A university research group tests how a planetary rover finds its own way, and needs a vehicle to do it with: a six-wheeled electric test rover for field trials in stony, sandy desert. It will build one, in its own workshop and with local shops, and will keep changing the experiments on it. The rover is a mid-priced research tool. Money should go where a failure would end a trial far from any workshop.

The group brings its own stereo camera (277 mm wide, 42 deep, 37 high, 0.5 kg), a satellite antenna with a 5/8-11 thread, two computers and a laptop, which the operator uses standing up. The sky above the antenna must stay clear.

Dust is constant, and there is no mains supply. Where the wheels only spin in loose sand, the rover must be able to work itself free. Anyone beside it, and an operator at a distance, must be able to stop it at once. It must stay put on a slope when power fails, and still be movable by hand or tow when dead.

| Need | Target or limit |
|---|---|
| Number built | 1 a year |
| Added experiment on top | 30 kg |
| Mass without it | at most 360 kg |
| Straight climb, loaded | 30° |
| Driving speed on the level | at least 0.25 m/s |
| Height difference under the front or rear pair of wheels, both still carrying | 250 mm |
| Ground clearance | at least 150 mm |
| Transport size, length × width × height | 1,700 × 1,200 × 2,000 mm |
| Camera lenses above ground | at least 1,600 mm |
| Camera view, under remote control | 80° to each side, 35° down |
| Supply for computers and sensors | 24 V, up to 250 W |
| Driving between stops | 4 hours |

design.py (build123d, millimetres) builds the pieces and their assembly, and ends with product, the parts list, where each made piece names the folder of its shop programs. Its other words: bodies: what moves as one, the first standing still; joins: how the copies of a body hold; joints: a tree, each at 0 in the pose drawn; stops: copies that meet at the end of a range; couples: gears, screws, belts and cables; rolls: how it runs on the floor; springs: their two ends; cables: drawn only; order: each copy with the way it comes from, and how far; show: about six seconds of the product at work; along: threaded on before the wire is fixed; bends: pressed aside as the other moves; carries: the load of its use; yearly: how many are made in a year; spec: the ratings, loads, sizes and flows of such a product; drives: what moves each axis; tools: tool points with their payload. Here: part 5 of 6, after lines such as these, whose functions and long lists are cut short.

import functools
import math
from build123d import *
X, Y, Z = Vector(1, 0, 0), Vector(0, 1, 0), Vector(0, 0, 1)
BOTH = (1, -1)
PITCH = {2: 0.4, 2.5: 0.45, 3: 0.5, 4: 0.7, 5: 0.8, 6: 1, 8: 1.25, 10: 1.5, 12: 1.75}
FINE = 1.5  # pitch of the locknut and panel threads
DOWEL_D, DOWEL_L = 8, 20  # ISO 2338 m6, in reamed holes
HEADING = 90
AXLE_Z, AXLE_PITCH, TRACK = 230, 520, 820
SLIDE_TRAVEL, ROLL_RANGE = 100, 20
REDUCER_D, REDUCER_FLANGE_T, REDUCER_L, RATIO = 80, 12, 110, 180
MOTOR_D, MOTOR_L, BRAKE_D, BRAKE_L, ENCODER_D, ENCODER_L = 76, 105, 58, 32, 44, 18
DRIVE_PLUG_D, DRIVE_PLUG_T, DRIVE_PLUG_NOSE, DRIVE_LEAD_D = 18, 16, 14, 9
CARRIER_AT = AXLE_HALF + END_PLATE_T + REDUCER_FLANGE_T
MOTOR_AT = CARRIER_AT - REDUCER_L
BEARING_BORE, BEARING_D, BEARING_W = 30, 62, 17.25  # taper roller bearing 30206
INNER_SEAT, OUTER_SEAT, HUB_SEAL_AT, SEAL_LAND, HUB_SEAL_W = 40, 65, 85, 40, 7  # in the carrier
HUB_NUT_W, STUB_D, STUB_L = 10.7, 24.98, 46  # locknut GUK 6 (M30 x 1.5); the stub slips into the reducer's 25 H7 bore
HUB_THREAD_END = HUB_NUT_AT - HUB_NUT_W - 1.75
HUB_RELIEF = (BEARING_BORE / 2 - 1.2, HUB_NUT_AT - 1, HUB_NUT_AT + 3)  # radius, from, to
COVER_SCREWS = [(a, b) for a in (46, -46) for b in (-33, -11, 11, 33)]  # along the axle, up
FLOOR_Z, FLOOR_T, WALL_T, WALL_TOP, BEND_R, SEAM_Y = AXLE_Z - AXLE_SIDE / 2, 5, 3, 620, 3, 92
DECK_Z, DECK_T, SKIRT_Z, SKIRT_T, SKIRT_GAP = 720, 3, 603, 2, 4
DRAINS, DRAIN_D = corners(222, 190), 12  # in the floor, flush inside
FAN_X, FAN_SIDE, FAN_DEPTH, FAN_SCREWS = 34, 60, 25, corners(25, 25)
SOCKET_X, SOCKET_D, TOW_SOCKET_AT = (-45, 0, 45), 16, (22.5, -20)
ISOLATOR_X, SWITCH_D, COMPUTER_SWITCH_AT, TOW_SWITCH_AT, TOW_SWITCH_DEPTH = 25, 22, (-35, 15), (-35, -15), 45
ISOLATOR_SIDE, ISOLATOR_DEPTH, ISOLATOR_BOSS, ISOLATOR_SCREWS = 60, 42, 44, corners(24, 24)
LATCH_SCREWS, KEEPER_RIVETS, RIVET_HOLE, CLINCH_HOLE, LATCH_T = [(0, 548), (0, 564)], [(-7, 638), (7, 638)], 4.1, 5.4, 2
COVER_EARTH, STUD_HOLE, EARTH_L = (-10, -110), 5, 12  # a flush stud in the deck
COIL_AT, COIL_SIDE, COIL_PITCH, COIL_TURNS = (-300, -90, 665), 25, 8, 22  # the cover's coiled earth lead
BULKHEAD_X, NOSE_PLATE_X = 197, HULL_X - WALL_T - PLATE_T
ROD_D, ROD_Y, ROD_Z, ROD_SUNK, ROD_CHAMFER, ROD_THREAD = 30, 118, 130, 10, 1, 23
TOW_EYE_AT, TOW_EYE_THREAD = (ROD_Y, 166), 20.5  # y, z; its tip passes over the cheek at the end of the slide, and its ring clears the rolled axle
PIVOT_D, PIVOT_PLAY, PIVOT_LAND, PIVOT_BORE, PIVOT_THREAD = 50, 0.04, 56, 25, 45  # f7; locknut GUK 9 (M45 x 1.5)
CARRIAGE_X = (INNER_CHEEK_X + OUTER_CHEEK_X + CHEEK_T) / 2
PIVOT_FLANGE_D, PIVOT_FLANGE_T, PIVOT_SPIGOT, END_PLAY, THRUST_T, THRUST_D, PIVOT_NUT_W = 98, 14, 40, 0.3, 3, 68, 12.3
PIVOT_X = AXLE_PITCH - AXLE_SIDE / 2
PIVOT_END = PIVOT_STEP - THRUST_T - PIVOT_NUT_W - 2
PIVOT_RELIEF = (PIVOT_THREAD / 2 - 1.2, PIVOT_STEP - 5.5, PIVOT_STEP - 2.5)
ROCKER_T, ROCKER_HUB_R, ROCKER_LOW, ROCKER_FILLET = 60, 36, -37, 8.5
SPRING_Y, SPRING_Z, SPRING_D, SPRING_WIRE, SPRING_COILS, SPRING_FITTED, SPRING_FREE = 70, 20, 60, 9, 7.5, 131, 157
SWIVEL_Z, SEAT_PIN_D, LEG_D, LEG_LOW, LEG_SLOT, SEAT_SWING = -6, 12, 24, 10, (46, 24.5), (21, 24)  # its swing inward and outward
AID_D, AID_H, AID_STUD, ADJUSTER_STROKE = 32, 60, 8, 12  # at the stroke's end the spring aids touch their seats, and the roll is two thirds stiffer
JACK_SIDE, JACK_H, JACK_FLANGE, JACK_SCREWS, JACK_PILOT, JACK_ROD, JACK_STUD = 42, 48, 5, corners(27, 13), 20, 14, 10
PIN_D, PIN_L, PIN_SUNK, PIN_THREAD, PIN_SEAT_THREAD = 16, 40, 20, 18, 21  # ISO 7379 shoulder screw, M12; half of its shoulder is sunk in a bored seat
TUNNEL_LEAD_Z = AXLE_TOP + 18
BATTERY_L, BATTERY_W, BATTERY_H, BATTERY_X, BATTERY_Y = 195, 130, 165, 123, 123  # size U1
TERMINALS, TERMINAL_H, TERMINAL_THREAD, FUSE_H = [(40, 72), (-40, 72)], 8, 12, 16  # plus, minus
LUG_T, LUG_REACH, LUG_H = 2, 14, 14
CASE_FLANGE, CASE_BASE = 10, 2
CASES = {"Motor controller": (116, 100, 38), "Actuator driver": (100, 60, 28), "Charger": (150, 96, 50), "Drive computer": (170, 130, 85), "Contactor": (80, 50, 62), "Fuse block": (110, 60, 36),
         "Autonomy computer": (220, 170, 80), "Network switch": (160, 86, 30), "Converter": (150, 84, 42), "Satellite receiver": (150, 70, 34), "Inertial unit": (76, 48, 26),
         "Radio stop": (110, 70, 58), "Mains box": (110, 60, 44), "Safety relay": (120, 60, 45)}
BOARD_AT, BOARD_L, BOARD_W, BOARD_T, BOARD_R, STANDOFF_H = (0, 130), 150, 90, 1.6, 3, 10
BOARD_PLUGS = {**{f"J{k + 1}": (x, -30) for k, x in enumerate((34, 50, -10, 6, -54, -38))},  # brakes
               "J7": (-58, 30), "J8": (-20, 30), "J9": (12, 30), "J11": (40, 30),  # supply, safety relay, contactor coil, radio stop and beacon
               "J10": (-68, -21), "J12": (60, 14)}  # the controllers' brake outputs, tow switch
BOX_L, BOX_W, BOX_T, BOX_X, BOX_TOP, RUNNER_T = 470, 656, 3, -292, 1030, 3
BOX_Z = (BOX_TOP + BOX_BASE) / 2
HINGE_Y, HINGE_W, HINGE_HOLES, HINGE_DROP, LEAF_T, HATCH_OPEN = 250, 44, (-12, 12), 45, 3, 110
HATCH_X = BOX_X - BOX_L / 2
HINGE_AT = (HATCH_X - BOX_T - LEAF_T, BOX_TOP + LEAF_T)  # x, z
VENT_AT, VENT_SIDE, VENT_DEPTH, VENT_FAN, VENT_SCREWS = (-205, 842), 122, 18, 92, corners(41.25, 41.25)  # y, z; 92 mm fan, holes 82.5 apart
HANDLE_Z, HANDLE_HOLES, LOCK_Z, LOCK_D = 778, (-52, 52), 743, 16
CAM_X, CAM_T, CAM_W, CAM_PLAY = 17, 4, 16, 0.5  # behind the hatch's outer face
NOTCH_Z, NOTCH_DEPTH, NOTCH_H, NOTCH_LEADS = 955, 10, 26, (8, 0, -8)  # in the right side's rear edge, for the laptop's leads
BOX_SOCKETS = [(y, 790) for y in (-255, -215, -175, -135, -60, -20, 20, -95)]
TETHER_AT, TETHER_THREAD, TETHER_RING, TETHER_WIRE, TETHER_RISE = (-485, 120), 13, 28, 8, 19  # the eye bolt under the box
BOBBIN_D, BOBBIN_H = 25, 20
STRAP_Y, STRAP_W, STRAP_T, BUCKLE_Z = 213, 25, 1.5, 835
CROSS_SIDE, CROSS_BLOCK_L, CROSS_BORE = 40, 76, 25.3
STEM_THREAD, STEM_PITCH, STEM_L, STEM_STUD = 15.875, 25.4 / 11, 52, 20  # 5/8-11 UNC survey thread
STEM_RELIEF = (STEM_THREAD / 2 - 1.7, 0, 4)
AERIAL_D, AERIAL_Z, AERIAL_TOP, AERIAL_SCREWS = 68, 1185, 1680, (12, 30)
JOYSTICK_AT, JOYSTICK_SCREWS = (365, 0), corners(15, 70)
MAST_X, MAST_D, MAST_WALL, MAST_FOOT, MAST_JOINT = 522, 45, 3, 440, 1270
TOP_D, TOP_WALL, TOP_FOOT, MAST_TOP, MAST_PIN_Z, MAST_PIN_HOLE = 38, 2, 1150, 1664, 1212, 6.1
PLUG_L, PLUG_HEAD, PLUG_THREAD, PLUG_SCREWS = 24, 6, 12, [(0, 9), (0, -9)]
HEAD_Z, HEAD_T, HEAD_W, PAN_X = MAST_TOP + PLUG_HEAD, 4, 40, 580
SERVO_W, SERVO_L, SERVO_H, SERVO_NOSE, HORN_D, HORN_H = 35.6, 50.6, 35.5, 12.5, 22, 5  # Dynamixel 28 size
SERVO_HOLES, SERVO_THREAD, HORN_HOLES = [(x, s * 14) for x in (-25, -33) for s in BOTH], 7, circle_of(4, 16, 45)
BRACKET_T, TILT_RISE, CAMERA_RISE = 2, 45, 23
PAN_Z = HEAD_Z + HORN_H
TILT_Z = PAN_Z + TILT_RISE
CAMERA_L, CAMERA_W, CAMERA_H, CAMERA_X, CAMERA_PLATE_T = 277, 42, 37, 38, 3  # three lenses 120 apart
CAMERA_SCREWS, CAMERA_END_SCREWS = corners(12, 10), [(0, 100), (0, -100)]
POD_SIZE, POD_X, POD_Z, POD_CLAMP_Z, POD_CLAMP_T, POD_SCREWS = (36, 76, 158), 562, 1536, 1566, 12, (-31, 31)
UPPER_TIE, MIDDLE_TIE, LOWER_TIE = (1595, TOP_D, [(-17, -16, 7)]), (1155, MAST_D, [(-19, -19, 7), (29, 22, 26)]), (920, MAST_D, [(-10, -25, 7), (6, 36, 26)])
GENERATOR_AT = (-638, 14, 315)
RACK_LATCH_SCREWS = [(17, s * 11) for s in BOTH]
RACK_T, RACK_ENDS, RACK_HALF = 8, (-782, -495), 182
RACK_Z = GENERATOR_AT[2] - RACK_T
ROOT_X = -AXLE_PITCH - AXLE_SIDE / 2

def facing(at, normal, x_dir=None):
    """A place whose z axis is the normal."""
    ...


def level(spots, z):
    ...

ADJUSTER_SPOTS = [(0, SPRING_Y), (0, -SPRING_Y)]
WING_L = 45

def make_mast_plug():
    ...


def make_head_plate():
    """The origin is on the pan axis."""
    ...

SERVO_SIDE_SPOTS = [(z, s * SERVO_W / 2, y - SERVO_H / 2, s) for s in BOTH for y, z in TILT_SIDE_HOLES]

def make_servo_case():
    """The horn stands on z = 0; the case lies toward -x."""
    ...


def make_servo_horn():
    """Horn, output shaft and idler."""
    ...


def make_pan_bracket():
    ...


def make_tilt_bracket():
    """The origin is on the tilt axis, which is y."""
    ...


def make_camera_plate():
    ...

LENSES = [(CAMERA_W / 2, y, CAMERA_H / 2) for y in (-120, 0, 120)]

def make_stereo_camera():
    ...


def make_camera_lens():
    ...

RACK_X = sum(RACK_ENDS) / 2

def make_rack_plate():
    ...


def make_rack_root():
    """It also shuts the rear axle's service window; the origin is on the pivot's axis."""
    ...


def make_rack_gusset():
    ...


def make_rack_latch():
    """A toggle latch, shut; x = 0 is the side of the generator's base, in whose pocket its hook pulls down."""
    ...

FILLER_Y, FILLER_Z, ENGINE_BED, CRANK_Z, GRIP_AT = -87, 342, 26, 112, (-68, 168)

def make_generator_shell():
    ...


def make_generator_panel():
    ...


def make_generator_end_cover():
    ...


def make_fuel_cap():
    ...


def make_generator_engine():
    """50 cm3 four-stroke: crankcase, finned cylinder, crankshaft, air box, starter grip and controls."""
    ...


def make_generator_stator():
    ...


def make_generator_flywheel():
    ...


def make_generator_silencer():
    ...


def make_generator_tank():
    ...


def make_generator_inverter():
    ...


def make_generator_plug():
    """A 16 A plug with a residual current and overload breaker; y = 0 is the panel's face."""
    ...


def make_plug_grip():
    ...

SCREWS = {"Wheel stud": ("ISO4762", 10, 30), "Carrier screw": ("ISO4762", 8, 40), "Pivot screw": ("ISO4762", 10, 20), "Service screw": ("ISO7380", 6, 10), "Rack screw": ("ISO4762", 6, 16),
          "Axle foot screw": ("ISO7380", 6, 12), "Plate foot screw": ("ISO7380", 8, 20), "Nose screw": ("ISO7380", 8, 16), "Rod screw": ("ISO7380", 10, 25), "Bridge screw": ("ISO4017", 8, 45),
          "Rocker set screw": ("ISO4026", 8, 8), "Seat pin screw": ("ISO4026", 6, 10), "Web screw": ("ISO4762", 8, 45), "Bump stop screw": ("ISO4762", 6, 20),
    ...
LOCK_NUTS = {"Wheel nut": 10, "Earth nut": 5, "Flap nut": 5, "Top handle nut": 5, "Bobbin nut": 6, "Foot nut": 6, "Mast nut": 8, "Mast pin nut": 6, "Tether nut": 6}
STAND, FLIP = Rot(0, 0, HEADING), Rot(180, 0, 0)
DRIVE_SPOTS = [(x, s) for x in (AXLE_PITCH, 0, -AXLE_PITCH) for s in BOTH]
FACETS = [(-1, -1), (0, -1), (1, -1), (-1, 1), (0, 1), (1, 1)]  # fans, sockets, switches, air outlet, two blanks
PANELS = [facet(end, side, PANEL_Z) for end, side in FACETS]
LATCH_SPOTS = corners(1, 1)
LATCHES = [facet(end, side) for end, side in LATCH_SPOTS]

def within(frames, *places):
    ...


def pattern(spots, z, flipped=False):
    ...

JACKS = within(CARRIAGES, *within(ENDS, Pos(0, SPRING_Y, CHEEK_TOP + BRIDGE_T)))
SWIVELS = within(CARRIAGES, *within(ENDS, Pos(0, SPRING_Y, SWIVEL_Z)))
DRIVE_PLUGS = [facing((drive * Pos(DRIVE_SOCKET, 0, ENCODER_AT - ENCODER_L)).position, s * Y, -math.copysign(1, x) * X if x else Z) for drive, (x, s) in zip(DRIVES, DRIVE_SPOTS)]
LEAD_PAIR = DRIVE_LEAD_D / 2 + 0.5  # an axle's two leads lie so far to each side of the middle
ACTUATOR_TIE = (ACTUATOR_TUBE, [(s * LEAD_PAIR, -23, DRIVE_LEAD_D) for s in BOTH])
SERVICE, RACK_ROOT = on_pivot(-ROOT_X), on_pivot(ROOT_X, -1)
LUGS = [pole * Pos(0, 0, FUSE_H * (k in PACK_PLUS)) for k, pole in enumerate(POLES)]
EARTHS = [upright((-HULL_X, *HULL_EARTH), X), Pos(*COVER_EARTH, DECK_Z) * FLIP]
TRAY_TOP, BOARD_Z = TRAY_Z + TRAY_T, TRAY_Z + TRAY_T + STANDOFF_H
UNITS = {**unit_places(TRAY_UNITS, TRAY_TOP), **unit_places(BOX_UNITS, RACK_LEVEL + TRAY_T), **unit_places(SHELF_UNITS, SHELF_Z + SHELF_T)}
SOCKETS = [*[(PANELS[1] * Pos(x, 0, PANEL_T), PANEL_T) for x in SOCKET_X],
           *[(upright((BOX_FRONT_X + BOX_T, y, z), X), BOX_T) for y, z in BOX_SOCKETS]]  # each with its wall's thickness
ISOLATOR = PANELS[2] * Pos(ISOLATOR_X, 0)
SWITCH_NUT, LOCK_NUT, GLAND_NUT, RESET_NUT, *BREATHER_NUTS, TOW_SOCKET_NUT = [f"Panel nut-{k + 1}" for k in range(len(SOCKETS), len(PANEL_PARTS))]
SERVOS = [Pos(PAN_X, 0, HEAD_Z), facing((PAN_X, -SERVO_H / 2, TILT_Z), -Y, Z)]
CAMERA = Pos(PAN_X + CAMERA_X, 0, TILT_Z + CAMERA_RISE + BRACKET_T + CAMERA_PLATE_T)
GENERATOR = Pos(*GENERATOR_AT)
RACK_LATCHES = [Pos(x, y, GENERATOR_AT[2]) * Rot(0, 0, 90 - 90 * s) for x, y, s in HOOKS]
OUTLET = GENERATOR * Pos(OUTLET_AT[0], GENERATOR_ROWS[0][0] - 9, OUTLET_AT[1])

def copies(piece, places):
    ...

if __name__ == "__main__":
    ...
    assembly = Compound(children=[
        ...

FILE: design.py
        STAND * Pos(MAST_X, 0, MAST_TOP) * make_mast_plug(),  # Mast plug-1
        STAND * SERVOS[0] * make_head_plate(),  # Head plate-1
        *copies("Plug screw", [Pos(MAST_X + x, y, HEAD_Z + HEAD_T) for x, y in PLUG_SCREWS]),  # Plug screw
        *copies(make_servo_case(), SERVOS),  # Servo case
        *copies(make_servo_horn(), SERVOS),  # Servo horn
        *copies("Servo screw", within(SERVOS[:1], *pattern(SERVO_HOLES, HEAD_T))),  # Servo screw
        STAND * Pos(PAN_X, 0, PAN_Z) * make_pan_bracket(),  # Pan bracket-1
        *copies("Horn screw", within(SERVOS, *pattern(HORN_HOLES, HORN_H + BRACKET_T))),  # Horn screw
        *copies("Horn screw", within(SERVOS[1:], *pattern(HORN_HOLES, -SERVO_H - HORN_H - BRACKET_T, True))),  # Horn screw
        *copies("Servo side screw", within(SERVOS[1:], *[facing((x, y + s * BRACKET_T, z), s * Y) for x, y, z, s in SERVO_SIDE_SPOTS])),  # Servo side screw
        STAND * Pos(PAN_X, 0, TILT_Z) * make_tilt_bracket(),  # Tilt bracket-1
        STAND * CAMERA * Pos(0, 0, -CAMERA_PLATE_T) * make_camera_plate(),  # Camera plate-1
        STAND * CAMERA * make_stereo_camera(),  # Stereo camera-1
        *copies(make_camera_lens(), within([CAMERA], *[facing((x - 4, y, z), X) for x, y, z in LENSES])),  # Camera lens
        *copies("Camera screw", within([CAMERA], *pattern(CAMERA_SCREWS, -CAMERA_PLATE_T - BRACKET_T, True))),  # Camera screw
        *copies("Camera end screw", within([CAMERA], *pattern(CAMERA_END_SCREWS, -CAMERA_PLATE_T, True))),  # Camera end screw
        # Generator
        STAND * RACK_ROOT * make_rack_root(),  # Rack root-1
        STAND * facing((ROOT_X - RACK_T, 0, RACK_Z), Y, -X) * make_rack_gusset(),  # Rack gusset-1
        STAND * Pos(RACK_X, GENERATOR_AT[1], RACK_Z) * make_rack_plate(),  # Rack plate-1
        *copies("Rack screw", within([RACK_ROOT], *pattern(COVER_SCREWS, RACK_T))),  # Rack screw
        *copies(make_rack_latch(), RACK_LATCHES),  # Rack latch
        *copies("Rack latch screw", within(RACK_LATCHES, *pattern(RACK_LATCH_SCREWS, LATCH_T))),  # Rack latch screw
        STAND * GENERATOR * make_generator_shell(),  # Generator shell-1
        STAND * GENERATOR * make_generator_panel(),  # Generator panel-1
        STAND * GENERATOR * make_generator_end_cover(),  # Generator end cover-1
        STAND * GENERATOR * Pos(0, FILLER_Y, FILLER_Z) * make_fuel_cap(),  # Fuel cap-1
        STAND * GENERATOR * make_generator_engine(),  # Generator engine-1
        STAND * GENERATOR * facing((0, 10, CRANK_Z), -Y) * make_generator_stator(),  # Generator stator-1
        STAND * GENERATOR * facing((0, 10, CRANK_Z), -Y) * make_generator_flywheel(),  # Generator flywheel-1
        STAND * GENERATOR * make_generator_silencer(),  # Generator silencer-1
        STAND * GENERATOR * make_generator_tank(),  # Generator tank-1
        STAND * GENERATOR * make_generator_inverter(),  # Generator inverter-1
        STAND * OUTLET * make_generator_plug(),  # Mains plug-1
        STAND * OUTLET * make_plug_grip(),  # Plug grip-1
    ])


# ================================================================ Pieces
def made(material, finish, *names):
    return {name: {"folder": name.lower().replace(" ", "_"), "material": material, "finish": finish} for name in names}


def bought(name, finish, material, grams, threads=()):
    return {"bought": name, "finish": finish, "material": material, "grams": grams, **({"threads": list(threads)} if threads else {})}


def threads(d, spots, along, depth, male=False, pitch=None):
    return [{"male": male, "d": d, "pitch": pitch or PITCH[d], "from": list(at), "to": list(Vector(at) + along * depth)} for at in spots]


ORIGIN = [(0, 0, 0)]
SHEET, PLATE, SHAFT_STEEL = "aluminium 5052-H32", "aluminium 6061-T6", "alloy steel 42CrMo4"
BLACK, BLUE, ALUMINIUM, MATT_BLACK = "#232624 paint", "#1450c8 paint", "aluminium", "#17181a paint"
WHEEL = "tubeless wheel, 18x9.5-8 knobbed tyre on an 8 x 7.5 rim, 4 holes on 110"
GEAR_MOTOR = "DC motor 24 V 250 W 3000 rpm with planetary reducer 180:1, spring-applied brake 24 V 2 N m with hand release screws, and 500-line encoder"
TAPER_BEARING, ACTUATOR = "taper roller bearing 30206", "self-locking linear actuator 24 V 5000 N, stroke 100, with potentiometer and end switches"
JACK = "self-locking screw actuator 24 V 4000 N, holding 12000 N, stroke 12, with potentiometer"
BUMP_STOP, RADIO_STOP = "polyurethane buffer 60 x 24 x 20, 90 Shore A, bonded to a steel base", "radio stop receiver 24 V 2 W with two break contacts"
SERVO, PETROL_GENERATOR = "bus servo 16 V 3.7 N m, Dynamixel 28 size", "inverter generator 230 V 900 W, petrol, with 2 l of fuel"
NOTEBOOK, MAINS_PLUG = "laptop 15 inch 19 V 65 W", "mains plug 230 V 16 A with a two-pole 6 A residual current and overload breaker"
HINGE, QUARTER_TURN = "friction torque hinge 44 wide 5 N m with stop", "quarter-turn cam lock M16 with detents"
LAMP, STEREO = "LED beacon 24 V 3 W, 5/8-11 mount", "stereo camera 12 V 4 W, three lenses"

pieces = {
    **made(SHEET, BLACK, "Hull floor", "Left wall", "Right wall", "Cover skirt", "Cover ledge", "Cover rest", "Deck", "Fan panel", "Socket panel", "Switch panel", "Service cover", "Axle flange"),
    **made(SHEET, BLUE, "Box floor", "Box top", "Left box side", "Right box side", "Box front", "Hatch"),
    **made(SHEET, "#77797a paint", "Blank panel"),
    **made(SHEET, ALUMINIUM, "Fan frame", "Panel frame", "Battery strap", "Electronics tray", "Computer shelf", "Box runner", "Front shelf", "Ground plate", "Head plate", "Pan bracket",
           "Tilt bracket", "Camera plate", "Pole stay"),
    **made(PLATE, BLACK, "End axle tube", "Middle axle tube", "Axle end plate"),
    **made(PLATE, MATT_BLACK, "Lower mast", "Upper mast", "Mast collar", "Mast plug", "Pod clamp", "Antenna bar"),
    **made(PLATE, ALUMINIUM, "Hub carrier", "Slide plate", "Cheek", "Carriage web", "Bridge", "Spring seat", "Spring adjuster", "Actuator anchor", "Battery divider", "Long angle",
           "Cross angle", "Upright angle", "Hinge rail", "Pole foot", "Antenna pole", "Cross clamp", "Antenna stem", "Satellite pole", "Shelf post", "Mast spacer", "Mast socket", "Mast clamp"),
    **made(PLATE, "#5c5b56 paint", "Rack root", "Rack gusset", "Rack plate"),
    **made(SHAFT_STEEL, "zinc steel", "Hub shaft"),
    **made(SHAFT_STEEL, "chrome", "Pivot"),
    **made("hardened shaft steel", "chrome", "Guide rod"),
    **made("steel C45", "blackened steel", "Rocker", "Seat guide"),
    **made("stainless steel 304", "stainless steel", "Thrust washer"),
    **made("spring steel", "#b02a20 paint", "Roll spring"),
    **made("foam", "black rubber", "Cover gasket", "Battery pad"),
    **made("FR4", "green plastic", "Stop board"),
    **{name: {"bought": f"{standard} M{d}x{length}"} for name, (standard, d, length) in SCREWS.items()},
    **{name: {"bought": f"ISO7040 M{d}"} for name, d in LOCK_NUTS.items()},
    "Clinch nut": {"bought": "CLINCH M4"},
    "Earth stud": {"bought": f"STUD M5x{EARTH_L}"},
    "Mains gland": {"bought": "GLAND M16"},
    "Bridge washer": {"bought": "ISO7089 M8"},
    "Dowel": {"bought": f"ISO2338 {DOWEL_D}x{DOWEL_L}"},
    "Pivot dowel": {"bought": f"ISO2338 {DOWEL_D}x{DOWEL_L}"},
    "Pivot washer": {"bought": "ISO7089 M10"},  # hardened, 300 HV
    "Seat pin": {"bought": f"ISO2338 {SEAT_PIN_D}x{ROCKER_T}"},  # hardened; tapped into its reamed holes, and held there by its set screw
    "Keeper rivet": {"bought": f"RIVET 4x{SKIRT_T + LATCH_T}"},
    "Sensor magnet": bought("self-adhesive absolute magnetic scale 10 x 1.5, 45 long, on a steel backing", "black rubber", "rubber NBR", 3),
    "Mast washer": bought("ISO7093 washer 8.4 x 24 x 2", "stainless steel", "stainless steel 304", 6),
    "Panel nut": bought("panel nut M16x1.5", "chrome", "brass", 5, threads(SOCKET_D, ORIGIN, Z, 4, pitch=FINE)),
    "Switch nut": bought("panel nut M22x1.5", "chrome", "brass", 8, threads(SWITCH_D, ORIGIN, Z, 4, pitch=FINE)),
    "Hub locknut": bought("nylon-insert shaft nut GUK 6 M30x1.5", "steel", "steel", 60, threads(BEARING_BORE, ORIGIN, Z, HUB_NUT_W, pitch=FINE)),
    "Pivot locknut": bought("nylon-insert shaft nut GUK 9 M45x1.5", "steel", "steel", 140, threads(PIVOT_THREAD, ORIGIN, Z, PIVOT_NUT_W, pitch=FINE)),
    "Hub key": bought("parallel key DIN 6885 A 8x7x32", "steel", "steel", 13),
    "Rocker key": bought("parallel key DIN 6885 A 14x9x56", "steel", "steel", 52),
    "Pivot bush": bought("PTFE-lined flanged dry bush 50x55x26", "bronze", "steel", 100),
    "Rod bush": bought("PTFE-lined flanged dry bush 30x34x26", "bronze", "steel", 48),
    "Seat bush": bought("PTFE-lined dry bush 12x14x15", "bronze", "steel", 5),
    "Adjuster bush": bought("PTFE-lined dry bush 25x28x20", "bronze", "steel", 19),
    "Actuator pin": bought("shoulder screw ISO 7379 16x40 M12", "blackened steel", "steel", 115, threads(12, ORIGIN, -Z, PIN_THREAD, True)),
    "Board standoff": bought("hexagon standoff M3x10 male-female", "brass", "brass", 2, threads(3, ORIGIN, -Z, 5, True) + threads(3, [(0, 0, STANDOFF_H)], -Z, 7)),
    "Wing screw": bought("wing screw M8x45", "black plastic", "steel", 35, threads(8, [(0, 0, WING_L)], -Z, WING_L, True)),
    "Tyre": bought(WHEEL, "#55544c rubber", "rubber NR", 4700),
    "Rim": bought(WHEEL, "#747a7e paint", "aluminium", 2000),
    "Reducer case": bought(GEAR_MOTOR, "blackened steel", "steel", 2100),
    "Reducer output": bought(GEAR_MOTOR, "steel", "steel", 1650),
    "Sun pinion": bought(GEAR_MOTOR, "steel", "steel", 10),
    "Motor stator": bought(GEAR_MOTOR, "black paint", "steel", 1650),
    "Motor rotor": bought(GEAR_MOTOR, "copper", "steel", 1050),
    "Brake magnet": bought(GEAR_MOTOR, "zinc steel", "steel", 500),
    "Brake disc": bought(GEAR_MOTOR, "steel", "steel", 60),
    "Encoder": bought(GEAR_MOTOR, "black plastic", "PBT-GF30", 40),
    "Drive plug": bought("keyed angled plug 24 V 20 A with signal pins", "black plastic", "PA6-GF30", 12),
    "Bearing cup": bought(TAPER_BEARING, "steel", "bearing steel 100Cr6", 75),
    "Bearing cone": bought(TAPER_BEARING, "steel", "bearing steel 100Cr6", 155),
    "Hub seal": bought("double-lip shaft seal 40x62x7", "black rubber", "rubber NBR", 20),

    "Wiper": bought("double-lip wiper seal 56x72x8", "black rubber", "rubber NBR", 24),
    "Bump stop": bought(BUMP_STOP, "black rubber", "TPU", 35),
    "Bump stop plate": bought(BUMP_STOP, "zinc steel", "steel", 210),
    "Spring aid": bought("cellular polyurethane buffer 32x60, 45 N/mm, M8 stud", "#d8c890 rubber", "foam", 38, threads(8, [(0, 0, AID_H)], Z, AID_STUD, True)),
    "Breather": bought("hooded membrane breather M16, IP67", "black plastic", "PA6", 6, threads(SOCKET_D, ORIGIN, -Z, 10, True, FINE)),
    "Drain plug": bought("non-return drain plug M12x1.5, IP66", "stainless steel", "stainless steel 304", 10, threads(DRAIN_D, ORIGIN, -Z, FLOOR_T, True, FINE)),
    "Lead clip": bought("self-adhesive cable clip 28 square", "black plastic", "PA6", 3),
    "Side tie": bought("cable tie 100 x 5", "black plastic", "PA6", 1),
    "Mast bush": bought("ribbed rubber bush 45x52x40 with a flange, 70 Shore A", "black rubber", "rubber EPDM", 28),
    "Tow eye": bought("eye bolt DIN 580 M12", "zinc steel", "steel", 180, threads(12, ORIGIN, -Z, TOW_EYE_THREAD, True)),
    "Tether eye": bought("eye bolt DIN 580 M6", "stainless steel", "stainless steel 304", 45, threads(6, ORIGIN, -Z, TETHER_THREAD, True)),
    "Grommet": bought("grommet 42 for a 6 mm wall", "black rubber", "rubber EPDM", 5),
    "Stay bush": bought("grommet 32 for a 4 mm wall, bore 25", "black rubber", "rubber EPDM", 5),
    "Lead grommet": bought("split slide-in grommet and cord grip for three 5 mm leads", "black rubber", "rubber EPDM", 3),
    "Tray grommet": bought("grommet strip for a 4 mm edge", "black rubber", "rubber EPDM", 4),
    "Pivot sleeve": bought("sleeve grommet for a 25 bore", "black rubber", "rubber EPDM", 2),
    "Upper cable tie": bought("cable tie 200 x 5", "black plastic", "PA6", 1),
    "Middle cable tie": bought("cable tie 370 x 5", "black plastic", "PA6", 2),
    "Lower cable tie": bought("cable tie 300 x 5", "black plastic", "PA6", 2),
    "Pole tie": bought("cable tie 150 x 5", "black plastic", "PA6", 1),
    "Lead tie": bought("cable tie 250 x 5", "black plastic", "PA6", 1),
    "Bundle tie": bought("hook-and-loop cable tie 16 wide", "#1c1d1f fabric", "fabric", 1),
    "Lead coupler": bought("moulded in-line coupler on a USB cable", "#8a8c88 plastic", "PVC", 10),
    "Tube cap": bought("ribbed rubber plug for 25 x 3 tube", "black rubber", "rubber EPDM", 4),
    "Inlet filter": bought("washable dust filter mat 66 x 70 x 6", "#121312 fabric", "foam", 1),
    "Fan grille": bought("push-in filter retainer for a 60 mm fan", "#2e3134 plastic", "ABS", 4),
    "Outlet filter": bought("washable dust filter mat 144 x 76 x 8", "#77797a fabric", "foam", 3),
    "Earth lug": bought("ring terminal M5 with serrated face, 2.5 mm2", "zinc steel", "copper", 3),
    "Battery lug": bought("ring terminal M6, turned up, 25 mm2, with insulating boot", "black plastic", "copper", 14),
    **{f"{rail} fuse": bought(f"terminal fuse 58 V {amps} A, M6 male and female", "#b02020 plastic", "PBT-GF30", 25,
                              threads(6, ORIGIN, -Z, TERMINAL_THREAD - 3, True) + threads(6, [(0, 0, FUSE_H)], -Z, TERMINAL_THREAD)) for rail, amps in (("Platform", 150), ("Payload", 30))},
    "Mains box": bought("closed terminal box 230 V with an earth bar and cord grips", "#d8d9d4 plastic", "PC", 160),
    "Roll sensor": bought("sealed absolute read head 5 V for a magnetic scale, gap 0.2 to 0.8, analogue output", "black plastic", "PBT-GF30", 15),
    "Actuator case": bought(ACTUATOR, ALUMINIUM, "aluminium", 1550),
    "Actuator rod": bought(ACTUATOR, "stainless steel", "stainless steel 304", 360),
    "Jack case": bought(JACK, "#3a3d40 paint", "aluminium", 520),
    "Jack rod": bought(JACK, "stainless steel", "stainless steel 304", 104, threads(8, ORIGIN, -Z, JACK_STUD, True)),
    "Battery": bought("sealed lead-acid battery 12 V 36 Ah, size U1, M6 terminals", "#55585c plastic", "ABS", 11500, threads(6, level(TERMINALS, BATTERY_H + TERMINAL_H), -Z, TERMINAL_THREAD)),
    "Motor controller": bought("two-channel DC motor controller 24 V 2 x 40 A with encoder inputs, an enable input and a brake output", "#2b2d30 paint", "aluminium", 520),
    "Actuator driver": bought("six-channel DC motor driver 24 V 6 x 10 A with analogue inputs and an enable input", "#2b2d30 paint", "aluminium", 220),
    "Charger": bought("battery charger 230 V to 24 V 10 A 290 W, fused, with thermal cut-out and an enable input", ALUMINIUM, "aluminium", 1100),
    "Drive computer": bought("fanless PC/104 computer 24 V 20 W", "#44484c paint", "aluminium", 1700),
    "Contactor": bought("DC contactor 24 V 200 A with mirror contact, precharge resistor, regeneration diode and four fused outlets", "black plastic", "PBT-GF30", 450),
    "Fuse block": bought("fuse block 24 V 150 A with two buses and a return bar", "#30343a plastic", "PBT-GF30", 350),
    "Safety relay": bought("two-channel safety relay 24 V 3 W with monitored reset and three force-guided 6 A outputs", "#e0c020 plastic", "PC", 220),
    "Autonomy computer": bought("fanless computer 24 V 60 W", "#44484c paint", "aluminium", 3600),
    "Network switch": bought("Ethernet switch and radio bridge 24 V 12 W", "#3a4a66 paint", "aluminium", 550),
    "Converter": bought("DC converter 24 V to 24, 19, 16 and 12 V, 300 W", ALUMINIUM, "aluminium", 750),
    "Satellite receiver": bought("satellite receiver 12 V 3 W", "#c9c9c4 paint", "aluminium", 480),
    "Inertial unit": bought("gyroscope, compass and inclinometer unit 5 V 1 W", "#e07a1e paint", "aluminium", 110),
    "Radio stop": bought(RADIO_STOP, "#d8d9d4 plastic", "ASA", 280),
    "Radio stop plug": bought(RADIO_STOP, "black plastic", "PA6-GF30", 10),
    "Head interface": bought("servo bus interface 16 V in a weatherproof box", "#e2e4e0 plastic", "ASA", 260, threads(4, [(0, y, POD_CLAMP_Z - POD_Z) for y in POD_SCREWS], X, 10)),
    "Hull fan": bought("fan 60x25 24 V 2 W", "black plastic", "PBT-GF30", 60, threads(4, level(FAN_SCREWS, 0), -Z, FAN_DEPTH)),
    "Box fan": bought("fan 92x25 24 V 3 W", "black plastic", "PBT-GF30", 100),
    "Vent": bought("louvred fan filter 122 square, M4 inserts", "#202224 plastic", "ASA", 110, threads(4, level(VENT_SCREWS, 0), Z, 9)),
    "Connector": bought("bulkhead socket M16 with its plug, IP67, keyed for its lead", "#2a2c2e plastic", "PA6-GF30", 30, threads(SOCKET_D, ORIGIN, -Z, 14, True, FINE)),
    "Push switch": bought("two-pole push switch M16 24 V 5 A, IP67", "black plastic", "PA6-GF30", 18, threads(SOCKET_D, ORIGIN, -Z, 14, True, FINE)),
    "Tow socket": bought("capped bulkhead socket M16 24 V 10 A, IP67, keyed for the carried battery", "black plastic", "PA6-GF30", 20, threads(SOCKET_D, ORIGIN, -Z, 14, True, FINE)),
    "Tow switch": bought("four-pole key switch M22 24 V 3 A, run - off - tow, break before make, IP67", "black plastic", "PA6-GF30", 70, threads(SWITCH_D, ORIGIN, -Z, 16, True, FINE)),
    "Isolator": bought("two-pole battery isolator and circuit breaker 24 V, poles of 100 A slow and 20 A, with an auxiliary contact", "black plastic", "PA6-GF30", 300, threads(4, level(ISOLATOR_SCREWS, 0), -Z, 10)),
    "Stop button": bought("mushroom stop button M22 24 V 3 A, latching, with two break contacts", "red plastic", "PA6-GF30", 55, threads(SWITCH_D, ORIGIN, -Z, 16, True, FINE)),
    "Latch": bought("adjustable toggle latch 80 long with safety catch", "stainless steel", "stainless steel 304", 55),
    "Latch keeper": bought("keeper for a toggle latch", "stainless steel", "stainless steel 304", 12),
    "Rack latch": bought("upright toggle latch with hook and safety catch", "stainless steel", "stainless steel 304", 45),
    "Hinge leaf": bought(HINGE, "stainless steel", "stainless steel 304", 55),
    "Hinge flap": bought(HINGE, "stainless steel", "stainless steel 304", 55),
    "Lock body": bought(QUARTER_TURN, "chrome", "zinc", 20, threads(SOCKET_D, ORIGIN, -Z, CAM_X - 1, True, FINE)),
    "Lock spindle": bought(QUARTER_TURN, "chrome", "zinc", 15, threads(4, [(0, 0, -CAM_X - CAM_T)], Z, 9)),
    "Lock cam": bought("cam for a quarter-turn lock, 20 long, 4 thick", "zinc steel", "steel", 12),
    "Hatch handle": bought("bridge handle, M6 inserts 104 apart", "#26282a plastic", "PA6-GF30", 55, threads(6, [(x, 0, 0) for x in HANDLE_HOLES], Z, 14)),
    "Top handle": bought("folding case handle 124 wide", "#8a9096 paint", "steel", 110),
    "Rubber mount": bought("rubber mount 25x20, M6 male and female", "black rubber", "rubber NR", 26, threads(6, ORIGIN, -Z, 18, True) + threads(6, [(0, 0, BOBBIN_H)], -Z, 9)),
    "Lashing strap": bought("strap 25 wide with cam buckle and hook-and-loop ends", "#1c1d1f fabric", "fabric", 90),
    "Laptop pad": bought("self-adhesive hook-and-loop pad 50x50", "black plastic", "PA6", 4),
    "Laptop base": bought(NOTEBOOK, "#34383a plastic", "PC-ABS", 2000),
    "Laptop lid": bought(NOTEBOOK, "#34383a plastic", "PC-ABS", 450),
    "Laptop screen": bought(NOTEBOOK, "#070908 plastic", "PC", 350),
    "Whip aerial": bought("whip aerial 433 MHz on an adhesive base", "black plastic", "ASA", 45),
    "Tube aerial": bought("omnidirectional aerial 2.4 GHz in a glass-fibre radome", "#a9b0b2 plastic", "PBT-GF30", 900,
                          threads(6, [(AERIAL_D / 2, 0, z) for z in AERIAL_SCREWS], -X, (AERIAL_D - CROSS_BORE) / 2)),
    "Satellite antenna": bought("satellite antenna 185 across, 5/8-11 mount", "white plastic", "ASA", 500, threads(STEM_THREAD, ORIGIN, Z, 22, pitch=STEM_PITCH)),
    "Beacon base": bought(LAMP, "#e4e6e8 plastic", "ASA", 130, threads(STEM_THREAD, ORIGIN, Z, 24, pitch=STEM_PITCH)),
    "Beacon lens": bought(LAMP, "#f0600e plastic", "PC", 40),
    "Joystick": bought("USB joystick 5 V", "#3c4146 plastic", "ABS", 900, threads(5, level(JOYSTICK_SCREWS, 0), Z, 12)),
    "Servo case": bought(SERVO, "black plastic", "PA6-GF30", 60, threads(2.5, level(SERVO_HOLES, 0), -Z, SERVO_THREAD)
                         + [t for x, y, z, s in SERVO_SIDE_SPOTS for t in threads(2.5, [(x, y, z)], -s * Y, SERVO_THREAD)]),
    "Servo horn": bought(SERVO, ALUMINIUM, "aluminium", 14, threads(2, level(HORN_HOLES, HORN_H), -Z, 4.9) + threads(2, level(HORN_HOLES, -SERVO_H - HORN_H), Z, 4.9)),
    "Stereo camera": bought(STEREO, "#e6d8b4 paint", "aluminium", 490, threads(3, level(CAMERA_SCREWS + CAMERA_END_SCREWS, 0), Z, 7)),
    "Camera lens": bought(STEREO, "#10141c plastic", "glass", 5),
    "Generator shell": bought(PETROL_GENERATOR, "#c81e4a plastic", "PP", 2200),
    "Generator panel": bought(PETROL_GENERATOR, "#26282a plastic", "PP", 350),
    "Generator end cover": bought(PETROL_GENERATOR, "#4a4c4e plastic", "PP", 300),
    "Fuel cap": bought(PETROL_GENERATOR, "#26282a plastic", "PA6", 80),
    "Generator engine": bought(PETROL_GENERATOR, "#3c3e40 paint", "aluminium", 5200),
    "Generator stator": bought(PETROL_GENERATOR, "copper", "steel", 1100),
    "Generator flywheel": bought(PETROL_GENERATOR, "steel", "steel", 1300),
    "Generator silencer": bought(PETROL_GENERATOR, "blackened steel", "steel", 900),
    "Generator tank": bought(PETROL_GENERATOR, "white plastic", "HDPE", 1900),
    "Generator inverter": bought(PETROL_GENERATOR, ALUMINIUM, "aluminium", 1200),
    "Mains plug": bought(MAINS_PLUG, "#e4e6e8 plastic", "PA6", 320),
    "Plug grip": bought(MAINS_PLUG, "#e02438 plastic", "PA6", 50),
}
pieces["Hub shaft"]["threads"] = threads(BEARING_BORE, [(0, 0, HUB_THREAD_END)], Z, HUB_RELIEF[1] - HUB_THREAD_END, True, FINE)
pieces["Pivot"]["threads"] = threads(PIVOT_THREAD, [(0, 0, PIVOT_END)], Z, PIVOT_RELIEF[1] - PIVOT_END, True, FINE)
pieces["Antenna stem"]["threads"] = pieces["Satellite pole"]["threads"] = threads(STEM_THREAD, [(0, 0, STEM_STUD)], -Z, STEM_STUD - STEM_RELIEF[2], True, STEM_PITCH)


# ================================================================ Bodies and joints
def stood(vector, digits=4):
    """A point or a direction of the rover, as it stands on the floor."""
    return [round(v, digits) + 0 for v in Vector(vector).rotate(Axis.Z, HEADING)]


def on_line(at, axis):
    return {"at": stood(at), "axis": stood(axis)}


def some(piece, count=1, unit=0):
    """The copies of a piece in one of several like units, each of which has count of them."""
    return [f"{piece}-{unit * count + k + 1}" for k in range(count)]


def of_unit(unit, counts):
    return [name for piece, count in counts.items() for name in some(piece, count, unit)]


def numbered(piece, *numbers):
    return [f"{piece}-{k}" for k in numbers]


WHEELS = [f"{axle} {side}" for axle in ("front", "middle", "rear") for side in ("left", "right")]
END_NAMES, END_DRIVES = ("front", "rear"), ((0, 1), (4, 5))
DRIVE_FIXED = {"Axle end plate": 1, "Reducer case": 1, "Motor stator": 1, "Brake magnet": 1, "Encoder": 1, "Drive plug": 1, "Hub carrier": 1, "Carrier screw": 4, "Bearing cup": 2, "Hub seal": 1}
DRIVE_WHEEL = {"Hub shaft": 1, "Reducer output": 1, "Bearing cone": 2, "Hub locknut": 1, "Hub key": 1, "Wheel stud": 4, "Rim": 1, "Tyre": 1, "Wheel nut": 4}
DRIVE_ROTOR = {"Motor rotor": 1, "Sun pinion": 1, "Brake disc": 1}
GEAR_MOTOR_PARTS = {name: 1 for name, piece in pieces.items() if piece.get("bought") == GEAR_MOTOR}
CARRIAGE = {"Cheek": 2, "Pivot bush": 2, "Rod bush": 4, "Bridge": 1, "Bridge screw": 4, "Bridge washer": 4, "Roll sensor": 1, "Sensor screw": 2, "Roll spring": 2, "Jack case": 2, "Jack screw": 8,
            "Seat guide": 2, "Actuator rod": 1, "Carriage web": 1, "Web screw": 8, "Dowel": 4, "Bump stop": 2, "Bump stop plate": 2, "Bump stop screw": 4}
SEATS = ["front left seat", "front right seat", "rear right seat", "rear left seat"]
LOWER_SEATS = [seat.replace("seat", "swivel") for seat in SEATS]
END_AXLE = {"End axle tube": 1, "Pivot": 1, "Pivot sleeve": 2, "Pivot dowel": 4, "Pivot washer": 4, "Pivot screw": 4, "Thrust washer": 1, "Pivot locknut": 1, "Rocker": 1, "Rocker key": 2, "Rocker set screw": 1,
            "Sensor magnet": 1, "Seat pin": 2, "Seat pin screw": 2}
GENERATOR_PARTS = [f"{name}-1" for name, piece in pieces.items() if piece.get("bought") == PETROL_GENERATOR]
AXLE_EXTRAS = [["Service cover-1", *some("Service screw", 8)],
               [*GENERATOR_PARTS, "Mains plug-1", "Plug grip-1", *of_unit(0, {"Rack root": 1, "Rack gusset": 1, "Rack plate": 1, "Rack screw": 8, "Rack latch": 4,
                     "Rack latch screw": 8})]]

# To open the hull, the outside leads are unplugged, the mast's clamp is unbolted and the mast drawn out, and two people lift the unlatched cover off.
bodies = {
    "hull": ["Hull floor-1"],
    **{f"{end} carriage": [*of_unit(e, CARRIAGE), f"Actuator pin-{2 * e + 2}"] for e, end in enumerate(END_NAMES)},
    **{f"{end} axle": [*of_unit(e, END_AXLE), *[name for i in END_DRIVES[e] for name in of_unit(i, DRIVE_FIXED)], *AXLE_EXTRAS[e]] for e, end in enumerate(END_NAMES)},
    **{seat: of_unit(k, {"Jack rod": 1, "Spring adjuster": 1, "Adjuster bush": 1, "Spring aid": 1}) for k, seat in enumerate(SEATS)},
    **{seat: of_unit(k, {"Spring seat": 1, "Seat bush": 1}) for k, seat in enumerate(LOWER_SEATS)},
    **{f"{wheel} wheel": of_unit(i, DRIVE_WHEEL) for i, wheel in enumerate(WHEELS)},
    **{f"{wheel} rotor": of_unit(i, DRIVE_ROTOR) for i, wheel in enumerate(WHEELS)},
    "pan head": ["Servo horn-1", "Pan bracket-1", "Servo case-2", *some("Horn screw", 4), *some("Servo side screw", 4)],
    "camera": ["Servo horn-2", *numbered("Horn screw", *range(5, 13)), *of_unit(0, {"Tilt bracket": 1, "Camera plate": 1, "Stereo camera": 1, "Camera lens": 3, "Camera screw": 4,
          "Camera end screw": 2})],
    "hatch": [*of_unit(0, {"Hatch": 1, "Hinge flap": 2, "Flap screw": 4, "Flap nut": 4, "Vent": 1, "Box fan": 1, "Vent screw": 4, "Hatch handle": 1, "Handle screw": 2, "Lock body": 1}),
              LOCK_NUT],
    "lock": ["Lock spindle-1", "Lock cam-1", "Cam screw-1"],
    "strap": ["Lashing strap-1"],
}
WALLS = {1: "Left wall-1", -1: "Right wall-1"}
CARRIERS = ["front axle"] * 2 + ["hull"] * 2 + ["rear axle"] * 2
joints = [
    *[{"name": f"{end} slide", "type": "slide", "on": "hull", "moves": f"{end} carriage", **on_line((e * CARRIAGE_X, 0, AXLE_Z), e * X), "range": [0, SLIDE_TRAVEL]}
      for e, end in zip(BOTH, END_NAMES)],
    # The end axles roll against their springs as the ground lifts one wheel; on a flat floor they stay level
    *[{"name": f"{end} roll", "type": "hinge", "on": f"{end} carriage", "moves": f"{end} axle", **on_line((e * CARRIAGE_X, 0, AXLE_Z), e * X), "range": [-ROLL_RANGE, ROLL_RANGE]}
      for e, end in zip(BOTH, END_NAMES)],
    # The jacks make the roll semi-active: together they bring the spring aids in sooner, and singly they trim the hull's lean. They carry only the springs, and do not lock the axle
    *[{"name": seat, "type": "slide", "on": f"{END_NAMES[k // 2]} carriage", "moves": seat, **on_line(JACKS[k].position, -Z), "range": [0, ADJUSTER_STROKE]} for k, seat in enumerate(SEATS)],
    # Each spring keeps its lower seat square to itself while the rocker tilts under it
    *[{"name": seat, "type": "hinge", "on": f"{END_NAMES[k // 2]} axle", "moves": seat, **on_line(place.position, -place.x_axis.direction), "range": [-SEAT_SWING[0], SEAT_SWING[1]]}
      for k, (seat, place) in enumerate(zip(LOWER_SEATS, SWIVELS))],
    *[{"name": f"{wheel} {part}", "type": "hinge", "on": on, "moves": f"{wheel} {part}", **on_line((x, s * along, AXLE_Z), Y)}
      for wheel, on, (x, s) in zip(WHEELS, CARRIERS, DRIVE_SPOTS) for part, along in (("wheel", CARRIER_AT + (INNER_SEAT + OUTER_SEAT) / 2), ("rotor", MOTOR_AT - MOTOR_L / 2))],
    {"name": "pan", "type": "hinge", "on": "hull", "moves": "pan head", **on_line((PAN_X, 0, HEAD_Z), Z), "range": [-90, 90]},
    {"name": "tilt", "type": "hinge", "on": "pan head", "moves": "camera", **on_line((PAN_X, 0, TILT_Z), Y), "range": [-15, 40]},
    {"name": "strap", "type": "slide", "on": "hull", "moves": "strap", **on_line((BOX_X, STRAP_Y, BOX_Z), -X), "range": [0, 600], "loose": True},
    {"name": "hatch", "type": "hinge", "on": "hull", "moves": "hatch", **on_line((HINGE_AT[0], 0, HINGE_AT[1]), Y), "range": [0, HATCH_OPEN], "after": {"lock": 90},
     "holds_by": ["Hinge flap-1", "Hinge leaf-1"]},
    {"name": "lock", "type": "hinge", "on": "hatch", "moves": "lock", **on_line((HATCH_X, 0, LOCK_Z), X), "range": [0, 90], "holds_by": ["Lock spindle-1", "Lock body-1"]},
]
stops = [
    *[{"joint": f"{end} slide", "at": at, "between": [f"Rod bush-{4 * e + 2 * k + 1}", f"Slide plate-{2 * e + k + 1}"]} for e, end in enumerate(END_NAMES) for k, at in enumerate((0, SLIDE_TRAVEL))],
    *[{"joint": f"{end} roll", "at": s * ROLL_RANGE, "between": [f"Rocker-{e + 1}", f"Bump stop-{2 * e + k + 1}"]} for e, end in enumerate(END_NAMES) for k, s in enumerate(BOTH)],
    *[{"joint": seat, "at": at, "between": pair} for k, seat in enumerate(SEATS)
      for at, pair in ((0, [f"Spring adjuster-{k + 1}", f"Bridge-{k // 2 + 1}"]), (ADJUSTER_STROKE, [f"Spring aid-{k + 1}", f"Spring seat-{k + 1}"]))],
    *[{"joint": seat, "at": at, "between": [f"Spring seat-{k + 1}", f"Rocker-{k // 2 + 1}"]} for k, seat in enumerate(LOWER_SEATS) for at in (-SEAT_SWING[0], SEAT_SWING[1])],
    {"joint": "hatch", "at": 0, "between": ["Hatch-1", "Left box side-1"]},
    {"joint": "hatch", "at": HATCH_OPEN, "between": ["Hinge flap-1", "Hinge leaf-1"]},
]
FAN_FRAME_NUTS = some("Clinch nut", 2, len(LATCHES) + 2 * len(PANELS))
joins = [
    # TIG welds
    *[[a, b, "weld"] for a, b in (("Left wall-1", "Hull floor-1"), ("Right wall-1", "Hull floor-1"), ("Left wall-1", "Right wall-1"), ("Cover skirt-1", "Deck-1"), ("Cover skirt-2", "Deck-1"),
                                  ("Cover skirt-1", "Cover skirt-2"), ("Cover ledge-1", "Cover skirt-1"), ("Cover ledge-1", "Cover skirt-2"), ("Antenna pole-1", "Pole foot-1"), ("Ground plate-1", "Satellite pole-1"),
                                  ("Rack root-1", "Rack plate-1"), ("Rack gusset-1", "Rack plate-1"), ("Rack gusset-1", "Rack root-1"))],
    *[[f"Axle flange-{k + 1}", other, "weld"] for k, side in enumerate(BOTH) for other in ("Middle axle tube-1", WALLS[side])],
    ["Middle axle tube-1", "Hull floor-1", "weld"],  # a sealing run under the tube, along each edge of the floor
    *[[f"Cover rest-{k + 1}", WALLS[side], "weld"] for k, (_, side) in enumerate(FACETS)],
    *[[f"Axle end plate-{i + 1}", tube_name, "weld"] for i, tube_name in enumerate(["End axle tube-1"] * 2 + ["Middle axle tube-1"] * 2 + ["End axle tube-2"] * 2)],
    *[[name, f"{seat}-{i + 1}", "press"] for i in range(6) for seat, parts in (("Hub carrier", {"Bearing cup": 2, "Hub seal": 1}), ("Hub shaft", {"Bearing cone": 2, "Hub key": 1}))
      for name in of_unit(i, parts)],
    *[[name, f"Cheek-{k + 1}", "press"] for k in range(4) for name in of_unit(k, {"Pivot bush": 1, "Rod bush": 2})],
    *[[f"Wiper-{e + 1}", f"Slide plate-{2 * e + 2}", "press"] for e in range(2)],
    *[[name, seat, "press"] for e in range(2) for piece, count, seat in (("Dowel", 4, f"Carriage web-{e + 1}"), ("Rocker key", 2, f"Pivot-{e + 1}"),
      ("Pivot dowel", 4, f"Pivot-{e + 1}"), ("Seat guide", 2, f"Bridge-{e + 1}")) for name in some(piece, count, e)],
    *[[f"{bush}-{k + 1}", f"{seat}-{k + 1}", "press"] for k in range(4) for bush, seat in (("Seat bush", "Spring seat"), ("Adjuster bush", "Spring adjuster"))],
    *[[name, "Actuator anchor-1", "press"] for name in numbered("Dowel", 9, 10)],
    *[[name, f"Slide plate-{k + 1}", "press"] for k in range(4) for name in some("Guide rod", 2, k // 2)],
    *[[f"Drive plug-{i + 1}", f"Encoder-{i + 1}", "press"] for i in range(6)],  # each pushes on, and is pulled off by hand
    *[[name, "Right wall-1", "press"] for name in FAN_FRAME_NUTS],
    *[[name, WALLS[side], "press"] for k, (_, side) in enumerate(LATCH_SPOTS) for name in some("Clinch nut", 2, k)],
    *[[name, WALLS[side], "press"] for k, (_, side) in enumerate(FACETS) for name in some("Clinch nut", 4, k + 2)],
    ["Earth stud-1", "Deck-1", "press"],  # the paint is masked under both earth lugs
    *[[name, f"Pivot-{e + 1}", "press"] for e in range(2) for name in some("Pivot sleeve", 2, e)],
    *[[f"Battery pad-{k + 1}", f"Battery strap-{k + 1}", "glue"] for k in range(4)],
    ["Upper cable tie-1", "Upper mast-1", "tie"], ["Middle cable tie-1", "Lower mast-1", "tie"], ["Lower cable tie-1", "Lower mast-1", "tie"],
    *[[f"Lead tie-{e + 1}", f"Actuator case-{e + 1}", "tie"] for e in range(2)],
    *[[tie, "Satellite pole-1", "tie"] for tie in some("Pole tie", 2)],
    *[[f"Sensor magnet-{e + 1}", f"Rocker-{e + 1}", "glue"] for e in range(2)],
    ["Mast clamp-1", "Lower mast-1", "clamp"],
    *[[pad, other, "glue"] for pad in some("Laptop pad", 4) for other in ("Box top-1", "Laptop base-1")],  # each pad is a hook half and a loop half, which part
    ["Lead clip-1", "Cover skirt-2", "glue"], ["Mast bush-1", "Mast socket-1", "press"],
    ["Cover gasket-1", "Cover ledge-1", "glue"], ["Whip aerial-1", "Box top-1", "glue"], ["Mast collar-1", "Lower mast-1", "glue"], ["Mast plug-1", "Upper mast-1", "glue"],
    ["Lead grommet-1", "Right box side-1", "glue"], ["Outlet filter-1", "Panel frame-3", "press"], *[[mat, "Fan frame-1", "press"] for mat in some("Inlet filter", 2) + some("Fan grille", 2)],
    *[[cap, "Antenna bar-1", "press"] for cap in some("Tube cap", 2)],
    ["Mains plug-1", "Generator panel-1", "press"],  # the socket's spring contacts grip its pins, and it pulls out by hand
]
springs = [{"copy": f"Roll spring-{2 * k + j + 1}", "from": [LOWER_SEATS[2 * k + j], stood((e * CARRIAGE_X, e * y, AXLE_Z + SPRING_Z))],
            "to": [SEATS[2 * k + j], stood((e * CARRIAGE_X, e * y, AXLE_Z + SPRING_Z + SPRING_FITTED))]}
           for k, e in enumerate(BOTH) for j, (_, y) in enumerate(ADJUSTER_SPOTS)]
bends = [[f"Spring aid-{k + 1}", f"Spring seat-{k + 1}"] for k in range(4)]
couples = [{"follows": f"{wheel} rotor", "drive": f"{wheel} wheel", "ratio": RATIO, "between": [f"Sun pinion-{i + 1}", f"Reducer output-{i + 1}"], "unit": True} for i, wheel in enumerate(WHEELS)]
drives = [
    # 250 W at 3000 rpm is 0.8 N m; 180:1 at 75 % gives 107 N m at 16.7 rpm, so four wheels give 428 N m of the 400 that a 30 degree slope takes. The controller's 19 A limit gives 150 N m
    *[{"joint": f"{wheel} wheel", "by": [f"Motor stator-{i + 1}", f"Motor rotor-{i + 1}"], "rated": 107, "peak": 150, "speed": 100, "brake": True} for i, wheel in enumerate(WHEELS)],
    # With 1200 N on the axle, 930 N of pull at its tyres and a friction of 0.15 in the rod bushes, a slide takes 3050 N; with 1720 N and the wheels' peak torque, 4300 N
    *[{"joint": f"{end} slide", "by": [f"Actuator case-{e + 1}", f"Actuator rod-{e + 1}"], "rated": 5000, "peak": 6000, "speed": 4} for e, end in enumerate(END_NAMES)],
    # At the end of its stroke a jack pushes 2600 N on a level axle, and holds 5300 N with the axle on its bump stop
    *[{"joint": seat, "by": [f"Jack case-{k + 1}", f"Jack rod-{k + 1}"], "rated": 4000, "peak": 4500, "speed": 0.9} for k, seat in enumerate(SEATS)],
    *[{"joint": joint, "by": [f"Servo case-{k + 1}", f"Servo horn-{k + 1}"], "rated": 0.75, "peak": 3.7, "speed": 300} for k, joint in enumerate(("pan", "tilt"))],
]


# ================================================================ Cables
def cable(d, *way, finish="black rubber"):
    """A cable through the corners of its way, bent to 3.5 diameters; a name says which body holds the corners after it."""
    body, points = "hull", []
    for step in way:
        if isinstance(step, str):
            body = step
        else:
            points.append((body, Vector(step)))
    legs = [b - a for (_, a), (_, b) in zip(points, points[1:])]
    through = [(*points[0], legs[0])]
    for (body, at), before, after in zip(points[1:], legs, legs[1:]):
        reach = min(3.5 * d * math.tan(math.radians(before.get_angle(after)) / 2), 0.49 * before.length, 0.49 * after.length)
        through += [(body, at - before.normalized() * reach, before), (body, at + after.normalized() * reach, after)] if reach > 0.5 else [(body, at, after)]
    through.append((*points[-1], legs[-1]))
    return {"d": d, "finish": finish, "through": [[body, stood(at, 2), stood(way.normalized(), 3)] for body, at, way in through]}


def spot(place, x=0, y=0, z=0):
    return (place * Pos(x, y, z)).position


def plug(kind, number, copy=0):
    """The top of one of a unit's four plugs."""
    length, width, _ = CASES[kind]
    return spot(UNITS[kind][copy], (number - 1.5) * (length - 2 * CASE_FLANGE) / 4, width / 2 - 4, 21)


def over(at, z):
    return (Vector(at).X, Vector(at).Y, z)


def hop(d, start, end, z, **finish):
    return cable(d, start, over(start, z), over(end, z), end, **finish)


def into(place, depth, lead):
    """The last leg to the back of a panel part."""
    return [spot(place, z=-depth - lead), spot(place, z=-depth)]


def out_of(number, lead=30):
    return [spot(SOCKETS[number][0], z=28), spot(SOCKETS[number][0], z=28 + lead)]


def to_panel(d, start, place, depth, z, lead=40, **finish):
    leg = into(place, depth, lead)
    return cable(d, start, over(start, z), over(leg[0], z), *leg, **finish)


board_plug = lambda name: spot(Pos(*BOARD_AT, BOARD_Z + BOARD_T), *BOARD_PLUGS[name])
terminal = lambda k: spot(LUGS[k], 0, LUG_REACH, LUG_H)
earth_lug = lambda k: EARTHS[k] * Pos(0, LUG_REACH, WALL_T + LUG_H) * FLIP
isolator_stud = lambda rail, battery_side: ISOLATOR * Pos(14 - 28 * rail, 14 if battery_side else -14)


def slide_loop(d, end, y, *way, to):
    """From a carriage, in a loop over the batteries that gives the slide its travel, and up through the tray's slot."""
    e, slot_y = BOTH[end], max(-50, min(y, 50))
    return cable(d, f"{END_NAMES[end]} carriage", *way, "hull", (e * 178, y, 372), (e * 112, y, 372), (e * 112, slot_y, 434), (e * 174, slot_y, 434), (e * 174, slot_y, 505 + d), over(to, 505 + d), to)


def drive_leads(i):
    """One flexing cable carries a drive's motor, brake and encoder leads; its brake pair goes on from the controller to the stop board.

    At an end axle it passes through the pivot, loops up between the batteries and is tied under the slide's actuator.
    """
    x, s = DRIVE_SPOTS[i]
    e, end, z = (x > 0) - (x < 0), plug("Motor controller", 1 + i % 2, i // 2), 522 + 10 * (i % 2)
    start = spot(DRIVE_PLUGS[i], DRIVE_PLUG_NOSE, 0, -DRIVE_PLUG_T / 2 - 0.5)
    if e:
        y, under, rise = s * LEAD_PAIR, AXLE_Z + ROD_Z + ACTUATOR_TIE[1][0][1], e * (BULKHEAD_X + 3)
        way = [CARRIERS[i], start, (x - e * 30, start.Y, AXLE_Z), (e * (PIVOT_X + 8), y, AXLE_Z), (e * (PIVOT_X + PIVOT_END), y, AXLE_Z), "hull", (e * 84, y, AXLE_Z), (e * 84, y, under),
               (rise, y, under), (rise, s * 60, under + 20), (rise, s * 60, z)]
    else:
        way = [start, (-8 * s, start.Y, TUNNEL_LEAD_Z), (-8 * s, 68, TUNNEL_LEAD_Z), (-8 * s, 68, z)]
    return [cable(DRIVE_LEAD_D, *way, over(end, z), end), hop(4, end, board_plug(f"J{i + 1}"), 544 + 4 * (i % 2))]


def mast_lead(d, *way, socket, finish="black rubber"):
    """From the foot of the mast, under the shelf, to a socket in the blue box."""
    y = BOX_SOCKETS[socket - len(SOCKET_X)][0]
    return cable(d, *way, (470, y / 2, 760), (60, y / 2, 760), *reversed(out_of(socket)), finish=finish)


def tied(tie, lead, reach):
    """The straight run of a lead through a cable tie, downward."""
    z, _, leads = tie
    return [(MAST_X + leads[lead][0], leads[lead][1], z + s * reach) for s in BOTH]


GREY, RED, GREEN = "#8a8c88 rubber", "#b02020 rubber", "#6aa020 rubber"
BOX_EDGE, NOTCH_X = -BOX_W / 2, HATCH_X + NOTCH_DEPTH / 2
CONDUIT = [(572, -6, 1332), (570, 4, 1270), (562, 18, 1215), *tied(MIDDLE_TIE, 1, 20), (538, 38, 1090), (512, 42, 1040), *tied(LOWER_TIE, 1, 18)]
COIL = [Vector(COIL_AT) + Vector(COIL_PITCH * k / 4, *[v * COIL_SIDE / 2 for v in ((-1, 1), (1, 1), (1, -1), (-1, -1))[k % 4]]) for k in range(4 * COIL_TURNS)]
POWER, NETWORK, SATELLITE, AERIAL, STICK, FIREWIRE, HEAD, STOP = range(len(SOCKET_X), len(SOCKETS))  # the blue box's sockets
